Job shops keep asking us for a way to get workpieces, chucks and vices of up to 250 kg into their lathes and mills. The machines have closed roofs, so the overhead crane is no use. We'll build a free-standing lift-assist arm that one person steers by hand. It gets parked beside one machine and moved to the next with an ordinary 2.5-tonne pallet truck (forks 85 mm high when down, 540 mm across). Aisles are tight, so nothing wider than 1.3 m at the base. Some customers will fix it to the floor instead, on four M16 anchors in a 560 mm square.

It carries the full 250 kg everywhere. The hook comes down to 200 mm off the floor and up to 2.3 m, under lights at 3.7 m. With the hook anywhere between 1 and 2 m high it reaches 2.7 m from the middle of the base, all the way round. The last half metre has to go in under a door frame: 400 mm at most from the top of the arm to the hook. Full height, up or down, in 25 seconds, plus a creep speed of 70 mm/s or less for setting down. The hook turns freely, and the eye above it also takes our customers' grippers, which hang on a 20 mm bolt. Power is a 230 V, 16 A socket.

People will hang too much on it, and then it must refuse, not fall over. They'll also shove the load against the end of its swing, so count on 300 N at the hook. The load stays up if the power goes or a line bursts. Every arm gets a proof lift at 125%. It lives indoors among chips and coolant mist.

We expect 60 a year at a middle price: cost matters, but not above steadiness. We're a steel fabrication and machining shop, and at that number there's no money for moulds, dies or casting patterns.

The designer's answer:

**1. Four load cases**

The load is 250 × 9.81 = 2.45 kN. Four positions govern:
- Boom level, at full reach: the worst for tipping.
- Boom up: the lifting force peaks.
- Boom down: the forces in the links peak.
- Load swung aside: the arm is twisted.

**2. Getting in under a roof**

A swinging beam with a chain hoist is cheap, but beam, hoist and hook together hardly fit in 400 mm, and the load swings. A carriage on a mast fits under the frame. However, a tilting moment of about 9.3 kN·m over rollers 0.5 m apart puts 19 kN on guides that stand among chips.

I choose two parallel links that keep an upright knuckle upright, with a level jib on it. The links turn on plain pins, and the jib stays level.

The links are 1,850 mm between pins and move from 27° above level to 61° below. The hook's travel is 1,850 × (0.454 + 0.875) = 2,458 mm. Links of 1,500 mm would give 1,993 mm, and the brief needs 2,100.

**3. Standing on its own within 1.3 m**

The base is one S235 plate, 1,150 mm square and 180 thick, about 1,840 kg. Its feet stand on an 1,100 mm square, in 50 mm thick brackets welded to the plate's cut corners. The complete machine weighs 2,346 kg, and the arm's own overhang takes about 149 kg·m. It tips at (2,346 × 0.55 − 149) / (3.22 − 0.55) = about 427 kg.

- Feet under the plate itself, on a 960 mm square, would let it tip at about 353 kg. The proof load counts as 375 kg in a sudden stop, and the relief valve would open only 2% below the tipping force.
- Raising the tipping load to 375 kg on that smaller square needs a machine of about 2,450 kg, which leaves the truck almost nothing.
- A 1,500 kg plate would tip at about 357 kg even on the wide feet.

So I keep this mass, set the feet wide and limit the load as well. If one foot bore the whole 27 kN of machine and tipping load, its bracket's upper and lower 8 mm welds would see about 40 N/mm². The plate's underside is 110 mm up, with 820 mm clear between the legs that guide the forks.

**4. Lifting from behind**

One 50/30 cylinder stands behind the column and pulls the boom's tail down.

| Boom | Lever | Rod pull at 250 kg | Pressure |
|---|---|---|---|
| up | 331 mm | 15.6 kN | 124 bar |
| level | 427 mm | 13.6 kN | 108 bar |
| down | 297 mm | 9.5 kN | 75 bar |

The rod-side area is 1,257 mm². Because the rod only pulls, it cannot buckle. Pushing at its full length of 1,442 mm, the same rod would buckle at about 40 kN, only 2.3 times the greatest force. An electric spindle would also do the work, but oil pressure gives me a load measurement as well.

A 1.1 cc pump delivers about 2.9 l/min, or 38 mm/s at the rod. An inverter runs its 1.1 kW motor from the single-phase socket and gives the upward creep speed at a quarter of that. Downward, a throttle of 0.5 l/min sets it.

**5. Refusing too much, and never dropping it**

- A limiter works out the load from pressure and boom angle, and stops the lift at 275 kg.
- Behind it, a relief valve opens at 138 bar, or 17.3 kN. I estimate that 20.8 kN is the least that lifts the rear feet.
- A solenoid seat valve on the column closes without power and holds the load if the pump's hose bursts.
- A burst valve in the cylinder's port guards the short hose between the two. It shuts at 4 l/min, above the 2.9 up and 2 down of normal work.

**6. A full turn without winding the cable**

The column turns by hand on a sealed crossed-roller ring, 380 mm outside. A slip ring would allow endless turning, but costs more and needs care. A plain fixed stop would lose part of the circle. So a peg under the column tips a small tumbler either way and stops 181° from the middle on both sides. The mains lead winds half a turn at most.

**7. Links, column and pins**

- Column: 180 × 180 × 10 tube, chosen for stiffness. The load's 7.9 kN·m tilts its top by less than 0.002 rad, at most about 6 mm at the hook. The cylinder's lugs pull on the middle of its rear wall.
- Upper link: 100 × 80 × 6. Where the tail's ribs end, about 5.3 kN·m of bending gives about 100 N/mm², and with the jib swung aside an estimated 2 kN·m of twist makes it about 108, against 355 at yield. Fatigue at the ribs' welds isn't shown: the brief names no number of lifts, so I must ask for it and work this out before release.
- Lower link: 70 × 70 × 5. It is pushed with up to 25 kN, about 20 N/mm². Its Euler load is about 530 kN, so buckling doesn't govern.
- Pins: 42CrMo4, hard-chromed, 30 mm in the links and 25 at the cylinder, in PTFE-lined bushes at the links. An estimated 2 kN·m of twist over the knuckle's bushes, 68 mm apart, makes 29 kN on each. With the jib part-way round, one bush takes about 32 kN, or 41 N/mm².

**8. Reaching round a door frame**

The jib puts the hook 1,165 mm from its own upright axis and swings 120° each way. Load and jib make about 3 kN·m. Two 30207 taper roller bearings, about 308 mm apart, take this as 9.7 kN each. A shim sets their play.

A dog on the jib meets a plate under the knuckle at each end. A 300 N shove is 350 N·m there, or about 6 kN on the dog. A hand lever draws a brass collar shut on a drum, so the jib can be locked.

**9. Force at each axis**

| Axis | Needed | Given |
|---|---|---|
| Slew | hand push | crossed rollers, no drive |
| Lift | 16.7 kN at the limiter | 17.3 kN at the relief valve |
| Jib swing | hand push | two taper roller bearings |
| Hook | hand | swivel, 1.12 t |

**10. Lines**

No cable runs beyond the inclinometer near the boom's pivot, because the buttons are on a radio handset. Most cables run inside the column and the housing; the mains lead hangs coiled from a bracket on the column's back. Three DN6 hoses run outside the column, with bends of 75 mm.

**Making, at 60 a year**

- Most flat pieces are laser-cut. The ballast and the feet's brackets are flame-cut, then drilled and tapped from above. The ballast is preheated before legs and brackets are welded on. Each bracket lies flush with the plate's underside, where a fillet has no corner to sit in, so its lower back edge is first ground to an 8 mm bevel and butt-welded.
- Tubes are sawn. Bosses, pins and sleeves are turned.
- Pin holes are reamed in line after welding, so welding distortion does not reach the bushes.
- Covers are bent from one blank each.
- Painted steel is powder-coated (the ballast is wet-painted), with fits and threads masked.
- Bought: slewing ring, bearings, bushes, cylinder, valves, power pack, switchgear, radio, feet, shackle and hook.

**Assembly and service**

1. Fit legs, brackets, feet and levels to the ballast.
2. Put tumbler, hub and slewing ring on the pedestal. Bolt it down with four M16.
3. Screw the column to the ring from above.
4. Pin on the lower link, the upper link with its guards, then the knuckle with its jib.
5. Fit valve block, cylinder, power pack, hoses and controls.
6. Fit handles and hook, and connect the main switch in the front cover. Fill and bleed, proof-load, then seal the limiter and the reset relief valve.
7. Fit the covers. Each comes off with four nuts.

**Check against the brief**

- 250 kg everywhere: met by calculation without friction, at most 124 bar against 133 where the limiter stops the lift. Friction has to be measured and allowed for in the limiter's setting.
- Hook from 200 mm to 2.3 m: met, 167 to 2,625 mm.
- Reach of 2.7 m between 1 and 2 m high: met, at least 3.04 m, all round.
- Under 3.7 m: met, 3.30 m.
- Door frame, 400 mm: met, 342 mm at the handle clamps.
- Base under 1.3 m: met, 1.2 m over the feet's pads.
- Pallet truck: met, with 154 kg to spare.
- 25 s: met by calculation, about 16 s up and 23 s down.
- Creep at 70 mm/s: met by calculation, at most 60 up and 41 down.
- 20 mm bolt: met, 21 mm eye.
- 230 V, 16 A: met, the inverter draws 11 A.
- Refusing an overload: to be tested. The estimated tipping force of 20.8 kN lies 20% above the 17.3 kN of the relief valve.
- Load stays up: met for a power cut or a full burst, missed for a leak below 4 l/min in the short hose. It is not caught, and the load sinks. The whole valve block, with holding valve and flow regulator, must sit right on the cylinder's port, without a hose; its cable and the pump's hose must then follow the barrel's swing, and its room beside the column has to be checked.
- 125% proof lift: met by calculation with the boom level and the limiter bridged, at 129 bar. Near the top it would need 148 bar, so the relief valve prevents it. For this lift alone, set it to 155 bar, then back to 138; whether those 7 bar, and the 9 left at level, are enough for friction has to be tried. A sudden stop at full speed adds an estimated fifth, which makes 375 kg of the proof load, against the 427 that tip the arm.
- 300 N shove: to be tested. At the end of the slew it puts 300 × 3.22 / 0.207 = about 4.7 kN on the tumbler; the tumbler's pin and the welds of peg and dog must be calculated first.
- One person steering: to be tested, since the ring's friction is unknown.
- Floor anchors: met for the holes, four of 18 mm on 560; missed for a stop above the floor. Everything then sits 290 mm lower, the hook tops out at 2.33 m, and the operator must stop lowering before hook and handles meet the floor. A 290 mm steel plinth must go under the floor plate to restore the heights above; its strength has to be worked out. With the arm over a corner, 9.3 kN·m / 0.79 m pulls about 12 kN on one anchor; the anchor type must be chosen for that and the customer's concrete.
- Chips and coolant mist: missed at the control box. Slewing ring and jib bearings are sealed, but the control lid's cooling slots let mist reach the inverter. The box must be closed and its cooling recalculated.
- Price: not costed.

Among the pinch points, the gap between the links closes from 185 mm at level to 46 at the bottom. So 2 mm aluminium sheets on both sides of the upper link reach 200 mm below it and cover the middle of the gap. Each bears a warning sign, and the handset's buttons move the arm only while they are held. The two sheets weigh 3.4 kg and add at most 0.1 kN to the rod's pull. Toward both ends such sheet would strike the column and the lower link's bosses, so guarding is missed there: loose coated fabric must close the gap, and its fit has to be checked.

**Sinking, pinching and mist: not yet cured**

The model that follows still lacks the valve block on the cylinder's port, the fabric at the links' ends, a closed control box and the plinth. The first three hold up its release; the plinth holds up only anchored arms.

design.py (build123d, millimetres) builds the pieces and their assembly, and ends with product, the parts list, where each made piece names the folder of its shop programs. Part 1 of 4:

FILE: design.py
"""Hydraulic parallelogram lifting arm for kg, on a ballast base that a pallet truck moves."""

import math

from build123d import *


# ---------------------------------------------------------------- base
SLAB, SLAB_T, SLAB_CORNER = 1150, 180, 100  # 1866 kg with its legs, brackets and feet
FORK_ROOM = 110  # under the slab, for a pallet truck
BASE = FORK_ROOM + SLAB_T
FOOT_GRID, FOOT_THREAD, FOOT_PAD, FOOT_HIGH = 1100, 24, 100, 175
FOOT_GRIP, BRACKET_W, BRACKET_EDGE = 50, 110, 35  # brackets on the slab's cut corners, where a key reaches each foot's stud from above
LEG, LEG_T, LEG_HIGH, LEG_AT = 120, 12, 105, 410  # the legs guide the forks and catch the slab when a foot is wound in
LEVEL_AT, LEVEL_SCREWS = 515, 44
PLATE, PLATE_T, PLATE_GRID, PLATE_HOLE = 650, 20, 560, 18  # four M16 bolts or anchors
PLATE_OPENING, PLATE_TAP = 290, 36
DISC, DISC_T = 550, 30
HUB_D, HUB_T, HUB_PILOT, HUB_BORE, HUB_PLAY = 280, 12, 4, 150, 0.1
SEAT_DEEP, SEAT_ISLAND, DISC_CLAMPS = 8, 140, 64  # the hub's seat in the disc, and the holes that hold the disc on the mill
HUB_Z = PLATE_T + DISC_T - SEAT_DEEP
LOCK_R, LOCK_HOLE, LOCK_DEEP, LOCK_N = 248, 22, 16, 8
SLEW, TUMBLE = 181, 28  # a peg under the column tips a tumbler either way, so the slew stops just past a full turn
TUMBLER_R, TUMBLER_AT, TUMBLER_T, TUMBLER_WINDOW, PEG_H = 207, 112.5, 20, (21, 84), 26
TUMBLER_FINGER, TUMBLER_HEEL, TUMBLER_PIN, TUMBLER_PLAY = (16, 40), (32, 8), (12, 90), 0.2

# ---------------------------------------------------------------- slewing ring; heights from here on count from the floor plate's underside
RING_D, RING_BORE, RING_H, RING_TRACK, RING_ROLLER = 380, 210, 40, 297.3, 16
RING_INNER_PCD, RING_OUTER_PCD, RING_N, RING_SINK = 240, 350, 16, 13
RING_Z = HUB_Z + HUB_T

# ---------------------------------------------------------------- column
FLANGE_D, FLANGE_T, FLANGE_EAR, FLANGE_BORE = 400, 25, 240, 120
FLANGE_PILOT, FLANGE_RELIEF, FLANGE_RELIEF_D, FLANGE_PLAY = 3, 5, 314, 0.1
FLANGE_CLAMPS = (200, 420)  # holes that hold it on the mill
KEY_HOLE, GREASE_WAY = 22, 3  # slewing brings each screw of the inner ring under a hole for its key
FLANGE_Z = RING_Z + RING_H - FLANGE_PILOT
COLUMN_W, COLUMN_R = 180, 16
COLUMN_WALL = 10  # hot-finished tube; its rear wall bears the cylinder's lugs
COLUMN_Z, COLUMN_TOP = FLANGE_Z + FLANGE_T, 1790
PANEL_Y, PANEL_T, PANEL_R = 225, 6, 8
PANEL_W, PANEL_Z, PANEL_EAVE, PANEL_CORNER = 280, 56, 756, 15
SIDE_SLOPE, END_SLOPE = 45, 61  # of the housing's roof, from upright
BAR_W, BAR_T, BAR_Z = 50, 15, (164, 708)
POST_Y, POST_AF, POST_THREAD, POST_STUD, POST_RELIEF = 195, 17, 10, 14, (7.8, 3)
MOUNT_Y = 120  # screws of the control tray and the pack's carrier
EARTH_Y, EARTH_TAP, EARTH_STUD = 214, 9, (200, 640)  # earth screws in the bars; x and z of the covers' studs
CHEEK_T, CHEEK_FRONT, CHEEK_TOP, CHEEK_CHIN = 12, 174, 2153, 1804
CHEEK_BACK = [(-86, CHEEK_TOP), (-198, 2024), (-124, CHEEK_CHIN)]
SLING_Z, SLING_HOLE, PLUG_HEAD = 2078, 54, 60  # a sling bar goes through the head when the plugs are out
CAP_T, CAP_HOLE, WEB_H = 10, (45, 52), 110
HEAD_GAP = COLUMN_W - 2 * CHEEK_T
WAY = 25  # holes for cables
MAINS_WAY, ANGLE_WAY, HOLD_WAY = (-45, 650), (45, 480), (0, 310)  # x and z in the far wall
LEAD_Y, LEAD_Z, HOLD_Z = -55, 1005, 1380  # glands in the rear wall

# ---------------------------------------------------------------- boom
PIVOT_X, PIVOT_Z, LINK_GAP = 120, 2113, 270
LINK = 1850
RAISED, LOWERED = 27, -61
UPPER_H, UPPER_W, UPPER_WALL, UPPER_NOSE, NOSE_SLOPE = 100, 80, 6, 38, 20
LOWER_H, LOWER_WALL = 70, 5
TAIL, END_CAP_T = 450, 4
NOSE_CAP, NOSE_CAP_X = (67, 24, 6), 15  # plates that close the upper link's mouth above and below its boss, this far behind the pin
ANGLE_AT, ANGLE_BOX, ANGLE_SCREWS, ANGLE_PLUG = (135, -18), (50, 36, 19), 38, 42  # inclinometer on the upper link's far side
GUARD_T, GUARD_BACK, GUARD_FRONT, GUARD_DEEP = 2, (300, 470), 1660, 250  # sheets beside the links' gap; their back edge slopes, to clear the column when the boom is down
GUARD_SCREWS, SIGN_AT = [(350, -12), (770, -12), (1190, -12), (1610, -12)], (1000, -150)
LUG_X, LUG_Z, LUG_R = -415, -116, 35  # the rod's pin on the tail
RIB_T, RIB_FRONT, RIB_DEEP, FORK_GAP = 12, 142, 33, 28
BOSS_D, BUSH_SEAT, BUSH_WALL, BUSH_L, BUSH_FLANGE = 50, 34, 2, 26, 42
SIDE_PLAY, WELD_PLAY, PIN_LEAD = 2, 0.2, 1
LINK_PIN, RAM_PIN, PIN_PLAY, CHROME = 30, 25, 0.04, 0.01  # f7 in H7, once the pins are plated
SPIGOT_D, SPIGOT_L, SPIGOT_FLAT, PIN_FLOAT = 22, 6, 9, 0.5  # a pin's shoulders stay short of the keepers
KEEPER_T, KEEPER_D, KEEPER_TIP, KEEPER_SCREW = 5, 45, 26, 40

# ---------------------------------------------------------------- cylinder 50/30 x 600, measured along its axis from the foot pin
RAM_X, RAM_Z, RAM_LUG_R, RAM_LUG_FOOT = -155, 978, 32, 53
BORE, BARREL_D, ROD_D, STROKE, CLOSED = 50, 60, 30, 600, 843
EYE_R, EYE_T, EYE_NECK, EYE_FLAT, BARREL_TOP = 25, 25, 40, 36, 781
BORE_Z, PISTON_AT, PISTON_L, GLAND_NOSE, ROD_PLAY = 60, 26, 40, (44, 12), 0.08
ROD_L = CLOSED - EYE_NECK - BORE_Z
PORT_Z, PORT_WAY = (72, 732), 6
PORT_IN, PORT_OUT, PORT_W, PORT_H, PORT_AXIS = 24, 52, 36, 22, 41
G14, G14_CORE, G14_PITCH, G14_DEEP, G14_FACE = 13.16, 11.8, 1.337, 12, 22  # oil ports G1/4, ISO 1179-1
FITTING_L, ELBOW_OUT, ELBOW_L, BURST_L = 36, 26, 46, 38
VALVE_Y, VALVE_Z, VALVE_W, VALVE_H, VALVE_T = -50, 1310, 60, 80, 45
VALVE_PITCH, VALVE_SCREWS, CAVITY_X, SPOT_DEEP = 44, 40, 8, 1
GALLERY_D, PLUG_THREAD, PLUG_TAP, PLUG_FACE = 5, 8, 13, 14
CAVITY_THREAD, CAVITY_FACE, CAVITY_SEAT = 20, 30, (21.8, 15)  # M20x1.5 with the O-ring's seat of ISO 6149-1: diameter and angle
CAVITY_GRIP, CAVITY_PORT, CAVITY_DEEP, CAVITY_GALLERY = 14, 17.5, 21, 35  # depths from the spot face
CAVITY_NOSE, CAVITY_LEAD = (15, 40), (17, 30)  # bore and depth for the nose; its lead-in's diameter and angle
CAVITY_TOP, HOLD_GLAND = VALVE_T - SPOT_DEEP, (VALVE_Y - CAVITY_X, HOLD_Z)  # the gland stands over the cartridges, out of the barrel's way
CARTRIDGE_L, NECK_RING, NOSE_RING, COIL_LEAD = 31, (17.3, 2.2, 1.1), (12, 1.5, 27), (24, 18)  # O-rings: bore, cord and depth

# ---------------------------------------------------------------- knuckle, from its upper pin
KNUCKLE_T, KNUCKLE_GAP = 10, 96
KNUCKLE_TOP, KNUCKLE_LOBE, KNUCKLE_WAIST, LOBE_H = 38, 35, 13, 45
KNUCKLE_FOOT, KNUCKLE_FRONT = -LINK_GAP - KNUCKLE_TOP, 141
JIB_X = 85
BLOCK_L, BLOCK_H, BLOCK_SEAT, BLOCK_RELIEF, BLOCK_LIP = 90, 40, 28, (64, 31), 51
BLOCK_FRONT = KNUCKLE_FRONT - KNUCKLE_T - JIB_X
TAPER_BORE, TAPER_OD, TAPER_T, TAPER_B, TAPER_CW = 35, 72, 18.25, 17, 15  # 30207
CUP_SEAT = TAPER_OD - 0.03  # N7
TAPER_ROLLER, TAPER_N, TAPER_PITCH, TAPER_LEAN, TAPER_RIBS = 8.7, 17, 53.5, 12, (3.5, 15)
BRAKE_Y, BRAKE_Z, BRAKE_STAND, LEVER_STUD = 33, -LINK_GAP / 2, 1, 63
BRAKE_D, BRAKE_H, BRAKE_LUG, BRAKE_SLIT = 62, 20, (-16, 18), (8, 3)  # a slit collar; its lug and its slit: place and width
BRAKE_PLAY, WINDOW_PLAY = 0.06, 0.5
BRAKE_NOSE = BLOCK_FRONT + KNUCKLE_T + BRAKE_STAND
SWING, STOP_X, STOP_T = 120, (-76, -40), 12  # a dog on the jib meets a plate under the knuckle
DOG_X, DOG_W, DOG_T = (30, 85), 52, 6

# ---------------------------------------------------------------- jib, from its axis at the height of the knuckle's upper pin
JIB_H, JIB_W, JIB_WALL, JIB_TOP = 100, 50, 5, -316
JIB_ROOT, JIB_TIP, HOOK_X = 15, 1215, 1165
JIB_FOOT, JIB_MID = JIB_TOP - JIB_H, JIB_TOP - JIB_H / 2
SLEEVE_D, KING_D, KNUCKLE_PLAY = 50, TAPER_BORE - PIN_PLAY, 2  # the cones slide on the king pin, since their load turns with them
SLEEVE_TOP, STRAP_Z = KNUCKLE_FOOT - KNUCKLE_PLAY, KNUCKLE_TOP + KNUCKLE_PLAY
STRAP_T, STRAP_D, STRAP_TIP = 10, 70, 40
GUSSET_T, GUSSET_X, GUSSET_TOP_X, GUSSET_RIM, GUSSET_WINDOW = 10, 120, 170, 52, 242
COLLAR_D, COLLAR_H, DOME_D, DOME_H = 72, 16, 65, 58
STRAP_FLOAT = 2  # the strap slides on the upper distance sleeve, so the welded fork's height needn't be exact
KING_TOP, KING_THREAD, KING_THREAD_L, KING_RELIEF = STRAP_Z + STRAP_T + STRAP_FLOAT, 30, 48, (27.6, 4)
KING_SHOULDER = JIB_FOOT - COLLAR_H + 2
KING_TAP, SET_SCREW_Z, KING_FLAT = 26, -398, 16
SPACER_SHANK, DRUM_L = 49.5, 30
DRUM_SCREW_Z, DRUM_SEAT, DRUM_HOLE, DRUM_TAP = -95, 15.5, 13.2, 15  # a screw's head keys the brake's drum to the pin
DRUM_FLOAT = 1.5  # each way along the pin: the drum's slot takes the head whichever shim is chosen
SPACER_D, SPACER_END, SHIM_D, SHIM_T = 50, 44, 45, 0.5  # the shim is chosen to take the play out of the bearings
UPPER_SEAT, LOWER_SEAT = KNUCKLE_TOP - BLOCK_SEAT, KNUCKLE_FOOT + BLOCK_SEAT
SPACER_Z, SPACER_TOP = LOWER_SEAT - TAPER_T + TAPER_B, UPPER_SEAT + TAPER_T - TAPER_B - SHIM_T
DISTANCE_H, DISTANCE_SLEEVE_H = LOWER_SEAT - TAPER_T - SLEEVE_TOP, KING_TOP - UPPER_SEAT - TAPER_T
KING_NUT_AF, KING_NUT_H, DOME_ROOM, DOME_TAP = 46, (24, 6), (55, 31), 48
HOOK_HOLE, HOOK_DROP, HOOK_LUG, HOOK_LUG_T = 21, 22, 90, 15
HANDLE_X, CLAMP_W, CLAMP_T, CLAMP_BOLTS, CLAMP_STUD = 685, 40, 10, 140, 95  # the studs' lock nuts are set to 5 N m
HANDLE_D, HANDLE_WALL, HANDLE_Y, HANDLE_R, HANDLE_DROP = 22, 2.5, 119, 44, 150
GRIP_D, GRIP_L = 28, 104
SHACKLE_PIN, SHACKLE_BAR, SHACKLE_GAP, SHACKLE_EYE, SHACKLE_L = 16, 13, 22, 30, 45.5
BAIL_BAR, BAIL_W, BAIL_L, HOOK_SADDLE = 11, 56, 60, 72

# ---------------------------------------------------------------- housing
COVER_T, COVER_R, COVER_Y, COVER_TUCK = 2, 2, 224, 125
COVER_Z, COVER_EAVE, COVER_RISE = 100, 746, 134
FRONT_REACH, FRONT_LIFT = 336, (98, 38)  # the lower edge rises toward each end: run and rise
REAR_REACH, REAR_LIFT = 386, (66, 20)
SEAM, CORNER_RELIEF, COLUMN_PLAY = 0.2, 5, 2
VENT_L, VENT_W, VENT_PITCH, VENT_ROWS, VENT_EDGE = 34, 7, (42, 15), 5, 16
HOSE_Y, HOSE_NOTCH = (45, 72), (20, 32)  # places, width and depth of the hoses' notches
HOSE_X = HOSE_NOTCH[0] / 2 - HOSE_NOTCH[1] - COLUMN_W / 2 - COLUMN_PLAY
SHIELD_X, SHIELD_Z, SHIELD_R, SHIELD_T = (-356, -141), (152, 688), 45, 1
SWITCH_X, SWITCH_Z, SWITCH_SCREWS = 270, 560, 36  # main switch on the far side
LATCH_Z, LATCH_PLATE, LATCH_SCREWS, LATCH_BOLT, LATCH_TRAVEL = 82, (72, 52, 7), (54, 28), 20, 16
COIL_X, COIL_Z, COIL_R, LEAD_D = -115, 937, 66, 8
HANGER_T, HANGER_W, HANGER_Y, HANGER_Z, HANGER_REACH, HANGER_SCREWS = 3, 20, -72, 934, 118, 22
PLUG_AT = (-195, -192, 826)
STOP_BUTTON_AT, STOP_BUTTON_THREAD, STOP_BUTTON_L = (20, 580), 22, 45  # emergency stop in the far panel, seen from outside
RECEIVER_AT, RECEIVER_BOX, RECEIVER_SCREWS, RECEIVER_WAY = (60, 400), (80, 120, 45), 136, 12  # below it
HANDSET_Z, HANDSET_BOX, HANDSET_PITCH, HANDSET_MAGNET = 1200, (60, 160, 32), 42, (32, 7)  # its magnet parks it on the column's far side

# ---------------------------------------------------------------- power pack and controls
CARRIER_W, CARRIER_T, PACK_PLATE = 300, 4, (300, 200, 6)
BUFFER_GRID, RUBBER_D, RUBBER_H, PACK_SCREWS = (250, 160), 30, 20, 82
PACK_X, PACK_Z, MANIFOLD = -225, 417, (160, 130, 54)
PACK_FACE = -COLUMN_W / 2 - BAR_T - CARRIER_T - RUBBER_H - PACK_PLATE[2]
PACK_PORTS = (55, 10, -40)  # pressure, return and sensor, along the manifold's far side
MOTOR_D, MOTOR_L, TANK_D, TANK_L = 156, 250, 170, 235
MOTOR_FLANGE, MOTOR_SCREWS, PUMP_L, PUMP_SCREWS = 160, (118, 55), 72, [(24, 29), (-24, -29)]
TANK_NECK, TANK_SPIGOT, FILLER = 120, 12, (-97, -18)
SOLENOID_X, RELIEF_Y, PACK_CAVITY, SENSOR_L = (25, -25), 48, 14, 75
PUMP_SHAFT, PUMP_TANG = (12, 36), (5, 8)
TRAY_T, TRAY_W, TRAY_DEEP, TRAY_Z = 2, 280, 135, (230, 680)
LID_T, LID_LIP, LID_PLAY, LID_GAP, LID_SCREW_Z = 1.5, 22, 0.2, 1, (260, 650)
LID_VENT, LID_VENT_PITCH, LID_VENTS, LID_VENT_Z = (30, 4), (40, 10), (6, 4), 170
GLAND_OUT = 30  # of the glands, from the tray's back
MOTOR_GLAND, VALVE_GLANDS = 255, (480, 510)
SWITCH_GLAND, SENSOR_GLAND, EARTH_GLAND, STOP_GLAND, RADIO_GLAND = 510, 450, 380, 280, 250
NEAR_GLANDS = (MOTOR_GLAND, *VALVE_GLANDS)
FAR_GLANDS = (MAINS_WAY[1], SWITCH_GLAND, ANGLE_WAY[1], SENSOR_GLAND, EARTH_GLAND, HOLD_WAY[1], STOP_GLAND, RADIO_GLAND)
RAIL_Z, RAIL_L, RAIL_SCREWS = 575, 260, 244  # top-hat rail 35 x 7.5, EN 60715
TERMINALS_Y, LIMITER_Y, SUPPLY_Y, BREAKER_Y, CONTACTOR_Y = 100, 64, 17, -34, -81
INVERTER_AT, INVERTER, INVERTER_FOOT, INVERTER_SCREWS = (-80, 372), (83, 150, 123), (173, 4), 162
EARTH_AT = (122, 668)
BOARD_AT, BOARD, BOARD_T, BOARD_SCREWS, STANDOFF = (35, 395), (130, 100), 2, (120, 90), 10
BOARD_VALVES, BOARD_COIL, BOARD_FEED, BOARD_LIMITER = (-48, -38), -28, -15, 17  # terminals along its upper edge
BOARD_INVERTER, BOARD_RADIO, BOARD_STOP, BOARD_HOLD = -48, -20, 10, 35  # and along its lower edge

# ---------------------------------------------------------------- standard parts
CAP_HEAD = {4: (7, 3), 5: (8.5, 4), 6: (10, 5), 8: (13, 6), 10: (16, 8), 12: (18, 10)}  # ISO 4762: head and key
BUTTON_HEAD = {4: (7.6, 2.5), 5: (9.5, 3), 6: (10.5, 4), 8: (14, 5)}  # ISO 7380
TAP_DRILL = {4: 3.3, 5: 4.2, 6: 5, 8: 6.8, 10: 8.5, 12: 10.2, 16: 14, 24: 21}
LOW = (Align.CENTER, Align.CENTER, Align.MIN)
CUT = Mode.SUBTRACT


def sin(angle):
    return math.sin(math.radians(angle))


def cos(angle):
    return math.cos(math.radians(angle))


def tan(angle):
    return math.tan(math.radians(angle))


def grid(across, along):
    return [(a * across / 2, b * along / 2) for a in (-1, 1) for b in (-1, 1)]


def circle_of(diameter, count):
    return [(diameter / 2 * cos(360 * k / count), diameter / 2 * sin(360 * k / count)) for k in range(count)]


# ---------------------------------------------------------------- where the links stand, with the boom raised
NEAR, FAR, DOWN = Rot(90, 0, 0), Rot(-90, 0, 0), Rot(180, 0, 0)  # a piece's z toward -y, +y and -z
FRONT = Plane.YZ.location  # its z toward +x, its y up
BACK = Rot(0, 0, 180) * FRONT
COLUMN = Pos(0, 0, BASE)
UPPER = COLUMN * Pos(PIVOT_X, 0, PIVOT_Z) * Rot(0, -RAISED, 0)
LOWER = Pos(0, 0, -LINK_GAP) * UPPER
KNUCKLE = Pos((UPPER * Pos(LINK, 0, 0)).position)
JIB = KNUCKLE * Pos(JIB_X, 0, 0)
SHACKLE = JIB * Pos(HOOK_X, 0, JIB_FOOT - HOOK_DROP - (HOOK_HOLE - SHACKLE_PIN) / 2)
BAIL = SHACKLE * Pos(0, 0, -SHACKLE_L)
HOOK = BAIL * Pos(0, 0, -BAIL_L)


def ram(boom):
    """The cylinder's length between pins and its backward lean, at that angle of the boom."""
    x = PIVOT_X + LUG_X * cos(boom) - LUG_Z * sin(boom) - RAM_X
    z = PIVOT_Z + LUG_X * sin(boom) + LUG_Z * cos(boom) - RAM_Z
    return math.hypot(x, z), math.degrees(math.atan2(-x, z))


RAM = COLUMN * Pos(RAM_X, 0, RAM_Z) * Rot(0, -ram(RAISED)[1], 0)
ROD = RAM * Pos(0, 0, ram(RAISED)[0] - EYE_NECK - ROD_L)
VALVE = COLUMN * Pos(-COLUMN_W / 2, VALVE_Y, VALVE_Z) * BACK
PACK = COLUMN * Pos(PACK_X, 0, PACK_Z)
TRAY = COLUMN * Pos(COLUMN_W / 2 + BAR_T + TRAY_T, 0, 0) * FRONT
LATCH = COLUMN * Pos(0, -PANEL_Y - PANEL_T, LATCH_Z) * NEAR
SWITCH = COLUMN * Pos(SWITCH_X, COVER_Y, SWITCH_Z) * FAR * Rot(0, 0, 180)
FAR_PANEL = COLUMN * Pos(0, PANEL_Y + PANEL_T, 0) * FAR * Rot(0, 0, 180)
TUMBLER = COLUMN * Rot(0, 0, TUMBLER_AT) * Pos(TUMBLER_R, 0, PLATE_T + DISC_T / 2) * FRONT
LEVER = JIB * Pos(BRAKE_NOSE, BRAKE_Y, BRAKE_Z) * Rot(0, 90, 0)
# each pin with half the width over its cheeks; its x points at the keepers' screws
PINS = [(COLUMN * Pos(PIVOT_X, 0, PIVOT_Z) * NEAR * Rot(0, 0, -90), COLUMN_W / 2),
        (COLUMN * Pos(PIVOT_X, 0, PIVOT_Z - LINK_GAP) * NEAR * Rot(0, 0, 90), COLUMN_W / 2),
        (KNUCKLE * NEAR * Rot(0, 0, -90), KNUCKLE_GAP / 2 + KNUCKLE_T),
        (KNUCKLE * Pos(0, 0, -LINK_GAP) * NEAR * Rot(0, 0, 90), KNUCKLE_GAP / 2 + KNUCKLE_T),
        (COLUMN * Pos(RAM_X, 0, RAM_Z) * NEAR, FORK_GAP / 2 + RIB_T),
        (UPPER * Pos(LUG_X, 0, LUG_Z) * NEAR * Rot(0, 0, 90), FORK_GAP / 2 + RIB_T)]
HEAD_BOSS_L, KNUCKLE_BOSS_L = (gap - SIDE_PLAY - 2 * BUSH_WALL for gap in (HEAD_GAP, KNUCKLE_GAP))
BOSSES = [(link * Pos(x, 0, 0) * NEAR, long) for link in (UPPER, LOWER) for x, long in ((0, HEAD_BOSS_L), (LINK, KNUCKLE_BOSS_L))]
LEVELS = [Rot(0, 0, angle) * Pos(0, -LEVEL_AT, BASE) for angle in (0, -90)]


# ---------------------------------------------------------------- features
def round_bar(d, z0, z1, mode=Mode.ADD):
    with Locations((0, 0, min(z0, z1))):
        Cylinder(d / 2, abs(z1 - z0), align=LOW, mode=mode)


def block(long, wide, z0, z1, mode=Mode.ADD):
    with Locations((0, 0, min(z0, z1))):
        Box(long, wide, abs(z1 - z0), align=LOW, mode=mode)


def hexagon(across, z0, z1, mode=Mode.ADD):
    with BuildSketch(Plane.XY.offset(z0)) as sketch:
        RegularPolygon(across / 2, 6, major_radius=False)
    extrude(sketch.sketch, amount=z1 - z0, mode=mode)


def turned(*profile, mode=Mode.ADD):
    with BuildSketch(Plane.XZ) as sketch:
        Polygon(*profile, align=None)
    revolve(sketch.sketch, axis=Axis.Z, mode=mode)


def groove(z, d, width, outside):
    turned((d / 2, z), (outside / 2 + 1, z), (outside / 2 + 1, z + width), (d / 2, z + width), mode=CUT)


def rim(part, d, z):
    """The circular edge of that diameter at that height."""
    return [e for e in part.edges().filter_by(GeomType.CIRCLE) if abs(2 * e.radius - d) < 1e-3 and abs(e.arc_center.Z - z) < 1e-3]


def corners(sketch, *points):
    return [sketch.vertices().sort_by_distance((*point, 0))[0] for point in points]


def hole(at, along, d, deep):
    with Locations(Plane(origin=at, z_dir=along)):
        Cylinder(d / 2, deep, align=LOW, mode=CUT)


def tapped(at, along, d, deep, drilled, core=None):
    hole(at, along, d, deep)
    hole(at, along, core or TAP_DRILL[d], drilled)


def hollow_section(plane, wide, high, wall, long, corner=None):
    corner = corner or 2 * wall
    with BuildSketch(plane) as sketch:
        RectangleRounded(wide, high, corner)
        RectangleRounded(wide - 2 * wall, high - 2 * wall, corner - wall, mode=CUT)
    extrude(sketch.sketch, amount=long)


def pear(big, small, apart):
    """Two circles, the second along x, and the tangents between them."""
    lean = math.degrees(math.asin((big - small) / 2 / apart))
    side = [(big / 2 * sin(lean), big / 2 * cos(lean)), (apart + small / 2 * sin(lean), small / 2 * cos(lean))]
    with BuildSketch(mode=Mode.PRIVATE) as sketch:
        with BuildLine():
            Line(*side)
            ThreePointArc(side[1], (apart + small / 2, 0), (side[1][0], -side[1][1]))
            Line(*[(x, -y) for x, y in side])
            ThreePointArc(side[0], (-big / 2, 0), (side[0][0], -side[0][1]))
        make_face()
    return sketch.sketch


def pin_eye(x, y, d, toward):
    """A pin's hole, and the tapped hole of its keeper's screw."""
    with Locations((x, y)):
        Circle(d / 2, mode=CUT)
    with Locations((x + KEEPER_SCREW * cos(toward), y + KEEPER_SCREW * sin(toward))):
        Circle(8 / 2, mode=CUT)


def pin_leads(part, d, z):
    """Chamfers the mouths of the pins' holes, on the side that the pins come from."""
    chamfer(rim(part, d, z), PIN_LEAD)


def flange(plane, outline, thick):
    """A flat part of a bent sheet, above its plane."""
    with BuildSketch(plane) as sketch:
        Polygon(*outline, align=None)
    extrude(sketch.sketch, amount=thick, dir=plane.z_dir)


def bend(plane, a, b, angle, thick, radius):
    """Bends the sheet up (or down) along its edge from a to b, to the left of that edge; gives the next flange's plane, with x along the edge."""
    a, b = plane.from_local_coords(a), plane.from_local_coords(b)
    edge = Plane(origin=a, x_dir=b - a, z_dir=plane.z_dir)
    height = thick + radius if angle > 0 else -radius
    with BuildSketch(Plane(origin=a, x_dir=edge.x_dir, z_dir=-edge.y_dir)) as sketch:
        Rectangle((b - a).length, thick, align=Align.MIN)
    revolve(sketch.sketch, axis=Axis(a + edge.z_dir * height, edge.x_dir * math.copysign(1, angle)), revolution_arc=abs(angle))
    return Plane(edge.location * Pos(0, 0, height) * Rot(angle, 0, 0) * Pos(0, 0, -height))


def oblong(x0, x1, y0, y1):
    return [(x0, y0), (x1, y0), (x1, y1), (x0, y1)]


# ================================================================ base
def level_screws():
    return [(place * Pos(x, 0, 0)).position for place in LEVELS for x in (-LEVEL_SCREWS / 2, LEVEL_SCREWS / 2)]


def make_ballast_slab():
    with BuildPart() as slab:
        with BuildSketch() as plan:
            Rectangle(SLAB, SLAB)
            chamfer(plan.vertices(), SLAB_CORNER)
        extrude(amount=SLAB_T)
        for x, y in grid(PLATE_GRID, PLATE_GRID):
            tapped((x, y, SLAB_T), (0, 0, -1), 16, PLATE_TAP, PLATE_TAP + 8)
        for at in level_screws():
            tapped((at.X, at.Y, SLAB_T), (0, 0, -1), 4, 10, 13)
    return slab.part


def make_corner_leg():
    with BuildPart() as leg:
        with BuildSketch():
            Polygon((0, 0), (LEG, 0), (LEG, LEG_T), (LEG_T, LEG_T), (LEG_T, LEG), (0, LEG), align=None)
        extrude(amount=LEG_HIGH)
    return leg.part


def make_foot_bracket():
    reach = (FOOT_GRID - SLAB + SLAB_CORNER) * cos(45)
    with BuildPart() as bracket:  # its origin lies on the foot's axis, its back on the slab's cut corner
        with BuildSketch() as plan:
            Polygon(*oblong(-reach, BRACKET_EDGE, -BRACKET_W / 2, BRACKET_W / 2), align=None)
            fillet(plan.vertices().group_by(Axis.X)[-1], BRACKET_EDGE)
            Circle(FOOT_THREAD / 2, mode=CUT)
        extrude(amount=FOOT_GRIP)
    return bracket.part


def make_floor_plate():
    with BuildPart() as plate:
        with BuildSketch():
            RectangleRounded(PLATE, PLATE, 10)
            Circle(PLATE_OPENING / 2, mode=CUT)
            with GridLocations(PLATE_GRID, PLATE_GRID, 2, 2):
                Circle(PLATE_HOLE / 2, mode=CUT)
        extrude(amount=PLATE_T)
    return plate.part


def tumbler_window():
    with BuildSketch(mode=Mode.PRIVATE) as window:
        with PolarLocations(TUMBLER_R, 1, TUMBLER_AT):
            RectangleRounded(*TUMBLER_WINDOW, 6.5)
    return window.sketch


def make_index_disc():
    (pin, long), seat = TUMBLER_PIN, DISC_T - SEAT_DEEP
    outward = Vector(cos(TUMBLER_AT), sin(TUMBLER_AT))
    with BuildPart() as disc:
        round_bar(DISC, 0, DISC_T)
        extrude(tumbler_window(), amount=DISC_T, mode=CUT)
        turned(*oblong(SEAT_ISLAND / 2, HUB_D / 2, seat, DISC_T), mode=CUT)
        with PolarLocations(RING_INNER_PCD / 2, RING_N):
            round_bar(12, 0, seat, CUT)
        with GridLocations(DISC_CLAMPS, DISC_CLAMPS, 2, 2):
            round_bar(6.5, 0, DISC_T, CUT)
        with PolarLocations(LOCK_R, LOCK_N):
            round_bar(LOCK_HOLE, DISC_T - LOCK_DEEP, DISC_T, CUT)
        hole(outward * DISC / 2 + (0, 0, DISC_T / 2), -outward, pin, long + 2)
    return disc.part


def make_slewing_hub():
    outside, pilot = HUB_D - HUB_PLAY, RING_BORE - HUB_PLAY
    with BuildPart() as hub:  # lies in the disc's seat and carries the inner ring alone
        round_bar(outside, 0, HUB_T)
        round_bar(pilot, 0, HUB_T + HUB_PILOT)
        Hole(HUB_BORE / 2)
        chamfer(rim(hub, pilot, HUB_T + HUB_PILOT) + rim(hub, outside, 0), 1)
        with PolarLocations(RING_INNER_PCD / 2, RING_N):
            round_bar(13.5, 0, HUB_T, CUT)
    return hub.part


def make_slew_tumbler():
    (wide, long), (reach, toe), sole = TUMBLER_FINGER, TUMBLER_HEEL, -DISC_T / 2
    heel = [(x * cos(TUMBLE) - y * sin(TUMBLE), x * sin(TUMBLE) + y * cos(TUMBLE)) for x, y in ((0, sole), (reach, sole), (reach, sole + toe))]
    half = heel + [(wide / 2, wide), (wide / 2, long)]
    with BuildPart() as tumbler:  # when it is tipped, one heel lies flat on the floor plate
        with BuildSketch() as side:
            with BuildLine():
                Polyline(*[(-x, y) for x, y in reversed(half)], *half)
                ThreePointArc((wide / 2, long), (0, long + wide / 2), (-wide / 2, long))
            make_face()
            fillet(corners(side, (wide / 2, wide), (-wide / 2, wide)), 6)
            Circle((TUMBLER_PIN[0] + TUMBLER_PLAY) / 2, mode=CUT)
        extrude(amount=TUMBLER_T)
    return tumbler.part


def make_slew_peg():
    above = FLANGE_Z - PEG_H - PLATE_T - DISC_T / 2
    tip = above * tan(TUMBLE) - TUMBLER_FINGER[0] / 2 / cos(TUMBLE) - (TUMBLER_R + TUMBLER_T / 2) * sin(SLEW - 180) - TUMBLER_PLAY
    root = tip + PEG_H * tan(TUMBLE)
    with BuildPart() as peg:  # each flank lies flat on the tipped tumbler's finger
        with BuildSketch():
            Polygon((-tip, -PEG_H), (tip, -PEG_H), (root, 0), (-root, 0), align=None)
        extrude(amount=TUMBLER_T)
    return peg.part


# ================================================================ column
def grease_point():
    """Between two screws of the outer ring."""
    return circle_of(RING_OUTER_PCD, 2 * RING_N)[1]


def make_column_flange():
    with BuildPart() as plate:
        with BuildSketch():
            Circle(FLANGE_D / 2)
            RectangleRounded(FLANGE_EAR, 2 * PANEL_Y, 5)  # the ears carry the side panels
            Circle(FLANGE_BORE / 2, mode=CUT)
            with PolarLocations(RING_INNER_PCD / 2, 2):
                Circle(KEY_HOLE / 2, mode=CUT)
        extrude(amount=FLANGE_T)
        round_bar(RING_D + FLANGE_PLAY, 0, FLANGE_PILOT, CUT)
        round_bar(FLANGE_RELIEF_D, 0, FLANGE_RELIEF, CUT)  # clears the inner ring
        chamfer(rim(plate, RING_D + FLANGE_PLAY, 0), 0.5)
        with PolarLocations(RING_OUTER_PCD / 2, RING_N):
            round_bar(13.5, 0, FLANGE_T, CUT)
        with Locations(grease_point()):
            round_bar(6, 0, FLANGE_T, CUT)
        with GridLocations(*FLANGE_CLAMPS, 2, 2):
            Hole(6.5 / 2)
    return plate.part


def column_holes():
    """Place, direction, diameter and thread of the holes in the column's walls."""
    half, rear, far = COLUMN_W / 2, (1, 0, 0), (0, -1, 0)
    holes = [((x, half, z), far, WAY, None) for x, z in (MAINS_WAY, ANGLE_WAY, HOLD_WAY)]
    holes += [((-half, VALVE_Y + side * VALVE_SCREWS / 2, VALVE_Z), rear, 6, 1) for side in (-1, 1)]
    holes += [((-half, y, z), rear, 16, 1.5) for y, z in ((LEAD_Y, LEAD_Z), HOLD_GLAND)]
    holes += [((-half, LEAD_Y, z), rear, 5, 0.8) for z in hanger_screws()]
    return [((x, y, z - COLUMN_Z), along, d, pitch) for (x, y, z), along, d, pitch in holes]


def hanger_screws():
    return [HANGER_Z + HANGER_W + side * HANGER_SCREWS / 2 for side in (-1, 1)]


def make_column_tube():
    with BuildPart() as tube:
        hollow_section(Plane.XY, COLUMN_W, COLUMN_W, COLUMN_WALL, COLUMN_TOP - COLUMN_Z, COLUMN_R)
        for at, along, d, _ in column_holes():
            hole(at, along, d, COLUMN_WALL)
    return tube.part


def latch_screws():
    return [(x, LATCH_Z + z) for x, z in grid(*LATCH_SCREWS)]


def receiver_screws():
    return [(RECEIVER_AT[0], RECEIVER_AT[1] + side * RECEIVER_SCREWS / 2) for side in (-1, 1)]


def housing_panel(holes):
    setback = PANEL_R * tan(SIDE_SLOPE / 2)
    high, slope = PANEL_EAVE - PANEL_Z - setback, (PANEL_Y - COLUMN_W / 2) / sin(SIDE_SLOPE) - setback
    with BuildPart() as panel:
        with BuildSketch() as wall:
            Rectangle(PANEL_W, high, align=(Align.CENTER, Align.MIN))
            fillet(wall.vertices().group_by(Axis.Y)[0], PANEL_CORNER)
            for (x, z), d in holes:
                with Locations((x, z - PANEL_Z)):
                    Circle(d / 2, mode=CUT)
        extrude(amount=PANEL_T)
        shoulder = bend(Plane.XY, (-PANEL_W / 2, high), (PANEL_W / 2, high), -SIDE_SLOPE, PANEL_T, PANEL_R)
        flange(shoulder, [(0, 0), (PANEL_W, 0), ((PANEL_W + COLUMN_W) / 2, slope), ((PANEL_W - COLUMN_W) / 2, slope)], PANEL_T)
    return panel.part


def make_side_panel():
    return housing_panel([(STOP_BUTTON_AT, STOP_BUTTON_THREAD + 0.3), (RECEIVER_AT, RECEIVER_WAY), *[(at, 5) for at in receiver_screws()]])


def make_latch_panel():
    return housing_panel([(at, 8) for at in latch_screws()])


def make_cross_bar():
    with BuildPart() as bar:
        block(2 * PANEL_Y, BAR_W, 0, BAR_T)
        with GridLocations(2 * POST_Y, 0, 2, 1):
            round_bar(POST_THREAD, 0, BAR_T, CUT)
        with GridLocations(2 * MOUNT_Y, 0, 2, 1):
            round_bar(8, 0, BAR_T, CUT)
        for side in (-1, 1):
            tapped((side * EARTH_Y, 0, BAR_T), (0, 0, -1), 4, EARTH_TAP, EARTH_TAP + 3)
    return bar.part


def make_head_cheek():
    half = COLUMN_W / 2
    necks, nose = [(-half, CHEEK_CHIN), (half, CHEEK_CHIN)], [(CHEEK_FRONT, CHEEK_CHIN), (CHEEK_FRONT, CHEEK_TOP)]
    with BuildPart() as cheek:
        with BuildSketch(Pos(-PIVOT_X, -PIVOT_Z)) as side:
            Polygon(necks[0], (-half, COLUMN_TOP), (half, COLUMN_TOP), necks[1], *nose, *CHEEK_BACK, align=None)
            fillet(corners(side, *necks), 12)
            fillet(corners(side, *nose, *CHEEK_BACK), 18)
            pin_eye(PIVOT_X, PIVOT_Z, LINK_PIN, -90)
            pin_eye(PIVOT_X, PIVOT_Z - LINK_GAP, LINK_PIN, 90)
            with Locations((0, SLING_Z)):
                Circle(SLING_HOLE / 2, mode=CUT)
        extrude(amount=CHEEK_T)
        pin_leads(cheek, LINK_PIN, CHEEK_T)
    return cheek.part


def make_head_cap():
    with BuildPart() as cap:
        with BuildSketch():
            RectangleRounded(COLUMN_W - 4, HEAD_GAP, 5)
            with Locations(CAP_HOLE):
                Circle(WAY / 2, mode=CUT)
        extrude(amount=CAP_T)
    return cap.part


def make_head_web():
    with BuildPart() as web:
        with BuildSketch() as face:
            Rectangle(HEAD_GAP, WEB_H, align=(Align.CENTER, Align.MIN))
            chamfer(face.vertices().group_by(Axis.Y)[0], CAP_T)  # clears the cap's beads
        extrude(amount=CAP_T)
    return web.part


def make_cylinder_lug():
    reach = -COLUMN_W / 2 - RAM_X
    slope = math.degrees(math.atan2(RAM_LUG_FOOT, reach) - math.asin(RAM_LUG_R / math.hypot(RAM_LUG_FOOT, reach)))
    chin = (-RAM_LUG_R * sin(slope), -RAM_LUG_R * cos(slope))
    with BuildPart() as lug:
        with BuildSketch():
            with BuildLine():
                Polyline(chin, (reach, -RAM_LUG_FOOT), (reach, RAM_LUG_R), (0, RAM_LUG_R))
                ThreePointArc((0, RAM_LUG_R), (-RAM_LUG_R, 0), chin)
            make_face()
            pin_eye(0, 0, RAM_PIN, 0)
        extrude(amount=RIB_T)
        pin_leads(lug, RAM_PIN, RIB_T)
    return lug.part


def make_lead_hanger():
    t, near, far = HANGER_T, -COLUMN_W / 2 - COIL_X - HANGER_W / 2, -COLUMN_W / 2 - COIL_X + HANGER_W / 2
    high = COIL_Z + COIL_R - 1.25 * LEAD_D - HANGER_Z - 2 * t
    with BuildPart() as hanger:  # its origin lies on the column's back, at the lower edge
        flange(Plane.XY, [(-2 * t, 0), (-2 * t, 2 * HANGER_W), (-near, 2 * HANGER_W), (-near, high), (-far, high), (-far, 0)], t)
        foot = bend(Plane.XY, (-2 * t, 2 * HANGER_W), (-2 * t, 0), -90, t, t)
        flange(foot, oblong(0, 2 * HANGER_W, 0, 24), t)
        arm = bend(Plane.XY, (-far, high), (-near, high), 90, t, t)
        flange(arm, oblong(0, HANGER_W, 0, HANGER_REACH), t)
        lip = bend(arm, (0, HANGER_REACH), (HANGER_W, HANGER_REACH), -90, t, t)
        flange(lip, oblong(0, HANGER_W, 0, 16), t)
        for z in hanger_screws():
            hole((0, z - HANGER_Z, HANGER_Y - LEAD_Y), (-1, 0, 0), 5.5, t)
    return hanger.part


# ================================================================ boom
def angle_screws():
    return [(ANGLE_AT[0] + side * ANGLE_SCREWS / 2, UPPER_W / 2, ANGLE_AT[1]) for side in (-1, 1)]


def make_upper_link_tube():
    run = (UPPER_H / 2 - UPPER_NOSE / cos(NOSE_SLOPE)) / tan(NOSE_SLOPE)
    touch = (LINK + UPPER_NOSE * sin(NOSE_SLOPE), UPPER_NOSE * cos(NOSE_SLOPE))
    with BuildPart() as tube:
        hollow_section(Plane.YZ.offset(END_CAP_T - TAIL), UPPER_W, UPPER_H, UPPER_WALL, TAIL + LINK + UPPER_NOSE)
        with BuildSketch(Plane.XZ):  # the nose clears the jib's upper bearing
            with BuildLine():
                Polyline(touch, (LINK - run, UPPER_H / 2), (-TAIL, UPPER_H / 2), (-TAIL, -UPPER_H / 2), (LINK - run, -UPPER_H / 2), (touch[0], -touch[1]))
                ThreePointArc(touch, (LINK + UPPER_NOSE, 0), (touch[0], -touch[1]))
            make_face()
            with Locations((0, 0), (LINK, 0)):
                Circle(BOSS_D / 2, mode=CUT)
        extrude(amount=UPPER_W, both=True, mode=Mode.INTERSECT)
        for at in angle_screws():
            hole(at, (0, -1, 0), 4, UPPER_WALL)
        for x, z in GUARD_SCREWS:
            for side in (-1, 1):
                hole((x, side * UPPER_W / 2, z), (0, -side, 0), 5, UPPER_WALL)
    return tube.part


def make_lower_link_tube():
    with BuildPart() as tube:
        hollow_section(Plane.YZ.offset(-LOWER_H), LOWER_H, LOWER_H, LOWER_WALL, LINK + 2 * LOWER_H)
        with BuildSketch(Plane.XZ):
            with Locations((LINK / 2, 0)):
                SlotCenterToCenter(LINK, LOWER_H + 1)
            with Locations((0, 0), (LINK, 0)):
                Circle(BOSS_D / 2, mode=CUT)
        extrude(amount=LOWER_H, both=True, mode=Mode.INTERSECT)
    return tube.part


def make_tail_rib():
    top, toe, throat = -UPPER_H / 2, (RIB_FRONT, -UPPER_H / 2 - RIB_DEEP), (LUG_X + LUG_R, LUG_Z)
    with BuildPart() as rib:
        with BuildSketch() as side:
            with BuildLine():
                Polyline((LUG_X - LUG_R, LUG_Z), (LUG_X - LUG_R, top), (RIB_FRONT, top), toe, throat)
                ThreePointArc(throat, (LUG_X, LUG_Z - LUG_R), (LUG_X - LUG_R, LUG_Z))
            make_face()
            fillet(corners(side, toe), 20)
            fillet(corners(side, throat), 10)
            pin_eye(LUG_X, LUG_Z, RAM_PIN, 90)
        extrude(amount=RIB_T)
        pin_leads(rib, RAM_PIN, RIB_T)
    return rib.part


def end_cap(wide, high, wall):
    with BuildPart() as cap:
        with BuildSketch():
            RectangleRounded(wide - 2, high - 2, 2 * wall - 1)
        extrude(amount=END_CAP_T)
    return cap.part


def make_tail_cap():
    return end_cap(UPPER_W, UPPER_H, UPPER_WALL)


def make_gap_guard():
    top, heel = GUARD_BACK
    with BuildPart() as guard:  # hangs beside the lower link and keeps hands out of the closing gap
        with BuildSketch() as side:
            Polygon((heel, -GUARD_DEEP), (GUARD_FRONT, -GUARD_DEEP), (GUARD_FRONT, 0), (top, 0), align=None)
            fillet(side.vertices(), 10)
            with Locations(*GUARD_SCREWS):
                Circle(5.5 / 2, mode=CUT)
        extrude(amount=GUARD_T)
    return guard.part


def make_nose_cap():
    wide, high, thick = NOSE_CAP
    with BuildPart() as cap:  # welded to boss and walls, it keeps the tube square when the swung jib twists the link
        with BuildSketch() as face:
            Rectangle(wide, high, align=(Align.CENTER, Align.MAX))
            fillet(face.vertices().group_by(Axis.Y)[-1], UPPER_WALL)
        extrude(amount=thick)
    return cap.part


def link_boss(long):
    with BuildPart() as boss:
        Cylinder((BOSS_D - WELD_PLAY) / 2, long)
        Hole(BUSH_SEAT / 2)  # H7, reamed after welding
        for end in (-long / 2, long / 2):
            chamfer(rim(boss, BUSH_SEAT, end), 1.5)
            chamfer(rim(boss, BOSS_D - WELD_PLAY, end), 1)
    return boss.part


def make_head_boss():
    return link_boss(HEAD_BOSS_L)


def make_knuckle_boss():
    return link_boss(KNUCKLE_BOSS_L)


def pivot_pin(d, half):
    ground, shoulder, tip = d - PIN_PLAY - 2 * CHROME, half - PIN_FLOAT, half + SPIGOT_L
    with BuildPart() as pin:
        round_bar(ground, 0, shoulder)
        chamfer(rim(pin, ground, shoulder), 1)
        round_bar(SPIGOT_D, shoulder, tip)
        chamfer(rim(pin, SPIGOT_D, tip), 0.8)
        with Locations((SPIGOT_FLAT + d / 2, 0, 0)):
            block(d, d, shoulder, tip, CUT)  # the keeper holds it by this flat
        mirror(about=Plane.XY)
    return pin.part


def make_head_pin():
    return pivot_pin(LINK_PIN, PINS[0][1])


def make_knuckle_pin():
    return pivot_pin(LINK_PIN, PINS[2][1])


def make_cylinder_pin():
    return pivot_pin(RAM_PIN, PINS[4][1])


def make_pin_keeper():
    with BuildPart() as keeper:
        with BuildSketch() as eye:
            Circle(SPIGOT_D / 2 + WELD_PLAY)
            with Locations((SPIGOT_FLAT + WELD_PLAY, 0)):
                Rectangle(SPIGOT_D, SPIGOT_D, align=(Align.MIN, Align.CENTER), mode=CUT)
        with BuildSketch():
            add(pear(KEEPER_D, KEEPER_TIP, KEEPER_SCREW))
            with Locations((KEEPER_SCREW, 0)):
                Circle(9 / 2, mode=CUT)
        extrude(amount=KEEPER_T)
        extrude(eye.sketch, amount=KEEPER_T, mode=CUT)
    return keeper.part


# ================================================================ valve block
def make_valve_block():
    (mouth, slope), (nose, floor), (lead, lead_slope) = CAVITY_SEAT, CAVITY_NOSE, CAVITY_LEAD
    side, end = -VALVE_W / 2, (CAVITY_X, -VALVE_H / 2, CAVITY_TOP - CAVITY_GALLERY)
    with BuildPart() as valve:  # each cartridge has a port on the far side, and a gallery joins their noses
        block(VALVE_W, VALVE_H, 0, VALVE_T)
        for y in (-VALVE_PITCH / 2, VALVE_PITCH / 2):
            hole((CAVITY_X, y, VALVE_T), (0, 0, -1), CAVITY_FACE, SPOT_DEEP)
            tapped((CAVITY_X, y, CAVITY_TOP), (0, 0, -1), CAVITY_THREAD, CAVITY_GRIP, CAVITY_DEEP, CAVITY_THREAD - 1.5)
            hole((CAVITY_X, y, CAVITY_TOP), (0, 0, -1), nose, floor)
            for wide, narrow, angle, deep in ((mouth, CAVITY_THREAD, slope, 0), (lead, nose, lead_slope, CAVITY_DEEP)):
                with Locations(Pos(CAVITY_X, y, CAVITY_TOP - deep) * DOWN):
                    Cone(wide / 2, narrow / 2, (wide - narrow) / 2 / tan(angle), align=LOW, mode=CUT)
            port = (side, y, CAVITY_TOP - CAVITY_PORT)
            hole(port, (1, 0, 0), G14_FACE, SPOT_DEEP)
            tapped(port, (1, 0, 0), G14, SPOT_DEEP + G14_DEEP + 1, SPOT_DEEP + G14_DEEP + 4, G14_CORE)
            hole(port, (1, 0, 0), PORT_WAY, CAVITY_X - side)
        hole(end, (0, 1, 0), GALLERY_D, (VALVE_H + VALVE_PITCH) / 2)
        hole(end, (0, 1, 0), PLUG_FACE, SPOT_DEEP)
        hole(end, (0, 1, 0), PLUG_THREAD, PLUG_TAP)
        with Locations((0, 0, VALVE_T)), GridLocations(VALVE_SCREWS, 0, 2, 1):
            CounterBoreHole(6.6 / 2, 11 / 2, 7)
    return valve.part


# ================================================================ knuckle
def make_knuckle_cheek():
    waist, flare = -KNUCKLE_WAIST, KNUCKLE_LOBE - KNUCKLE_WAIST
    lobes = [(-KNUCKLE_LOBE, KNUCKLE_TOP), (-KNUCKLE_LOBE, -LOBE_H), (waist, -LOBE_H - flare),
             (waist, LOBE_H + flare - LINK_GAP), (-KNUCKLE_LOBE, LOBE_H - LINK_GAP), (-KNUCKLE_LOBE, KNUCKLE_FOOT)]
    front = [(KNUCKLE_FRONT, KNUCKLE_FOOT), (KNUCKLE_FRONT, KNUCKLE_TOP)]
    with BuildPart() as cheek:
        with BuildSketch() as side:
            Polygon(*lobes, *front, align=None)
            fillet(corners(side, *lobes), 18)
            fillet(corners(side, *front), 5)
            pin_eye(0, 0, LINK_PIN, -90)
            pin_eye(0, -LINK_GAP, LINK_PIN, 90)
        extrude(amount=KNUCKLE_T)
        pin_leads(cheek, LINK_PIN, KNUCKLE_T)
    return cheek.part


def make_knuckle_front():
    with BuildPart() as front:
        block(KNUCKLE_GAP, KNUCKLE_TOP - KNUCKLE_FOOT, 0, KNUCKLE_T)
        with Locations((BRAKE_Y, WINDOW_PLAY / 2)):  # keys the brake collar's nose
            block(BRAKE_LUG[1] + WINDOW_PLAY, BRAKE_H + WINDOW_PLAY, 0, KNUCKLE_T, CUT)
    return front.part


def make_bearing_block():
    with BuildPart() as housing:
        with Locations((BLOCK_FRONT - BLOCK_L / 2, 0, 0)):
            block(BLOCK_L, KNUCKLE_GAP, -BLOCK_H, 0)
        round_bar(CUP_SEAT, -BLOCK_SEAT, 0, CUT)
        round_bar(BLOCK_RELIEF[0], -BLOCK_RELIEF[1], 0, CUT)
        Hole(BLOCK_LIP / 2)  # a narrow gap round the spacer keeps the grease in
        chamfer(rim(housing, CUP_SEAT, 0), 1)
    return housing.part


def bush_blank(outside, inside, long, edge=0.5):
    with BuildPart() as bush:
        round_bar(outside, 0, long)
        Hole(inside / 2)
        chamfer(bush.edges().filter_by(GeomType.CIRCLE), edge)
    return bush.part


def make_stop_plate():
    (back, front), half = STOP_X, KNUCKLE_GAP / 2 + KNUCKLE_T
    side = [(front, (DOG_W / 2 + front * sin(SWING)) / cos(SWING)), ((half * cos(SWING) - DOG_W / 2) / sin(SWING), half), (back, half)]
    with BuildPart() as plate:  # the dog's side lies flat on one of its flanks at each end of the swing
        with BuildSketch():
            Polygon(*side, *[(x, -y) for x, y in reversed(side)], align=None)
        extrude(amount=STOP_T)
    return plate.part


def brake_outline():
    back, wide = BRAKE_LUG
    with BuildSketch(mode=Mode.PRIVATE) as plan:
        Circle(BRAKE_D / 2)
        Polygon(*oblong(back, BRAKE_NOSE, BRAKE_Y - wide / 2, BRAKE_Y + wide / 2), align=None)
        fillet([v for v in plan.vertices() if v.Y > 1 and math.hypot(v.X, v.Y) < BRAKE_D / 2 + 0.1], 11)
    return plan.sketch

def make_brake_collar():
    (slit, wide), screw = BRAKE_SLIT, (BRAKE_NOSE, BRAKE_Y, BRAKE_H / 2)
    with BuildPart() as collar:  # floats on the drum; the lever bears on its nose and draws the slit shut
        extrude(brake_outline(), amount=BRAKE_H)
        Hole(SPACER_D / 2)
        chamfer(rim(collar, SPACER_D, BRAKE_H), 0.5)
        hole(screw, (-1, 0, 0), 9, BRAKE_NOSE - slit)
        hole(screw, (-1, 0, 0), 8, BRAKE_NOSE - BRAKE_LUG[0])
        with Locations((slit + wide / 2, BRAKE_Y)):
            block(wide, BRAKE_Y, 0, BRAKE_H, CUT)
    return collar.part


# ================================================================ jib
def make_jib_tube():
    with BuildPart() as tube:
        hollow_section(Plane.YZ.offset(JIB_ROOT), JIB_W, JIB_H, JIB_WALL, JIB_TIP - END_CAP_T - JIB_ROOT)
        Cylinder(SLEEVE_D / 2, JIB_H, mode=CUT)  # coped to the sleeve
    return tube.part


def make_jib_cap():
    return end_cap(JIB_W, JIB_H, JIB_WALL)


def make_stop_dog():
    with BuildPart() as dog:
        with BuildSketch() as plan:
            Polygon(*oblong(*DOG_X, -DOG_W / 2, DOG_W / 2), align=None)
            fillet(plan.vertices(), 3)
        extrude(amount=DOG_T)
    return dog.part


def make_jib_sleeve():
    with BuildPart() as sleeve:
        add(bush_blank(SLEEVE_D, TAPER_BORE, SLEEVE_TOP - JIB_FOOT))
        hole((0, 0, SET_SCREW_Z - JIB_FOOT), (-1, 0, 0), 8, SLEEVE_D)
    return sleeve.part


def make_jib_gusset():
    high, land = STRAP_Z - JIB_TOP, 3
    left = GUSSET_X + GUSSET_RIM
    with BuildPart() as gusset:
        with BuildSketch():
            Polygon((GUSSET_X, 0), (GUSSET_TOP_X + high - land, 0), (GUSSET_TOP_X + high - land, land), (GUSSET_TOP_X, high), (GUSSET_X, high), align=None)
        extrude(amount=GUSSET_T)
        with BuildSketch() as window:
            Polygon((left, GUSSET_RIM), (left + GUSSET_WINDOW, GUSSET_RIM), (left, GUSSET_RIM + GUSSET_WINDOW), align=None)
            fillet(window.vertices(), 12)
        extrude(amount=GUSSET_T, mode=CUT)
    return gusset.part


def make_jib_strap():
    with BuildPart() as strap:
        with BuildSketch() as plan:  # its waist clears the upper link when the boom is down and the jib swung back
            SlotCenterPoint(((GUSSET_TOP_X - STRAP_TIP / 2) / 2, 0), (0, 0), STRAP_TIP)
            Circle(STRAP_D / 2)
            fillet([v for v in plan.vertices() if 0 < v.X < STRAP_D / 2 and abs(v.Y) > 1], 20)
        extrude(amount=STRAP_T)
        Hole(SLEEVE_D / 2)
        chamfer(rim(strap, SLEEVE_D, STRAP_T), 0.5)
    return strap.part


def make_hook_lug():
    radius = HOOK_DROP + 1
    touch = (radius * sin(45), -radius * cos(45))
    shoulder = (HOOK_LUG / 2, touch[1] + HOOK_LUG / 2 - touch[0])
    with BuildPart() as lug:
        with BuildSketch():
            with BuildLine():
                Polyline(touch, shoulder, (HOOK_LUG / 2, HOOK_DROP), (-HOOK_LUG / 2, HOOK_DROP), (-shoulder[0], shoulder[1]), (-touch[0], touch[1]))
                ThreePointArc(touch, (0, -radius), (-touch[0], touch[1]))
            make_face()
            Circle(HOOK_HOLE / 2, mode=CUT)
        extrude(amount=HOOK_LUG_T)
    return lug.part


def make_king_pin():
    tip = KING_SHOULDER - KING_THREAD_L
    with BuildPart() as pin:
        round_bar(KING_D, KING_SHOULDER, KING_TOP)
        round_bar(KING_THREAD, tip, KING_SHOULDER)
        chamfer(rim(pin, KING_D, KING_TOP) + rim(pin, KING_D, KING_SHOULDER) + rim(pin, KING_THREAD, tip), 1)
        groove(KING_SHOULDER - KING_RELIEF[1], *KING_RELIEF, KING_THREAD)
        tapped((0, 0, KING_TOP), (0, 0, -1), 12, KING_TAP, KING_TAP + 6)
        hole((-DRUM_SEAT, 0, DRUM_SCREW_Z), (-1, 0, 0), DRUM_HOLE, TAPER_BORE)
        tapped((-DRUM_SEAT, 0, DRUM_SCREW_Z), (1, 0, 0), 8, DRUM_TAP, DRUM_TAP + 4)
        with Locations((-DRUM_SEAT - TAPER_BORE / 2, 0, SET_SCREW_Z)):
            Box(TAPER_BORE, TAPER_BORE, KING_FLAT, mode=CUT)  # for the set screw
    return pin.part


def make_king_cap():
    with BuildPart() as cap:
        turned((0, 0), (STRAP_D / 2, 0), (STRAP_D / 2, 3), (16, STRAP_T), (0, STRAP_T))
        with Locations((0, 0, STRAP_T)):
            CounterSinkHole(13.5 / 2, 26.9 / 2, counter_sink_angle=90)
    return cap.part


def make_bearing_spacer():
    drum, long, middle = (SPACER_D - BRAKE_PLAY) / 2, SPACER_TOP - SPACER_Z, BRAKE_Z - SPACER_Z
    with BuildPart() as spacer:  # its middle is the brake's drum
        round_bar(SPACER_SHANK, 0, long)
        turned((SPACER_SHANK / 2, middle - DRUM_L / 2 - 2), (drum, middle - DRUM_L / 2), (drum, middle + DRUM_L / 2), (SPACER_SHANK / 2, middle + DRUM_L / 2 + 2))
        Hole((TAPER_BORE + 1) / 2)
        for end in (0, long):
            chamfer(rim(spacer, SPACER_SHANK, end), (SPACER_SHANK - SPACER_END) / 2)  # clears the rollers' cage
            chamfer(rim(spacer, TAPER_BORE + 1, end), 0.5)
        with BuildSketch(Plane((0, 0, DRUM_SCREW_Z - SPACER_Z), x_dir=(0, 0, 1), z_dir=(-1, 0, 0))):
            SlotCenterToCenter(2 * DRUM_FLOAT, DRUM_HOLE)
        extrude(amount=SPACER_D, mode=CUT)
    return spacer.part


def make_distance_ring():
    return bush_blank(SLEEVE_D, TAPER_BORE, DISTANCE_H)  # the seal runs on it


def make_distance_sleeve():
    return bush_blank(SLEEVE_D - PIN_PLAY, TAPER_BORE, DISTANCE_SLEEVE_H, 1)  # goes in through the strap and the upper seal


def make_king_collar():
    with BuildPart() as collar:
        round_bar(COLLAR_D, 0, COLLAR_H)
        chamfer(rim(collar, COLLAR_D, COLLAR_H), 6)
        Hole(TAPER_BORE / 2)
        chamfer(rim(collar, COLLAR_D, 0) + rim(collar, TAPER_BORE, COLLAR_H), 0.5)
    return collar.part
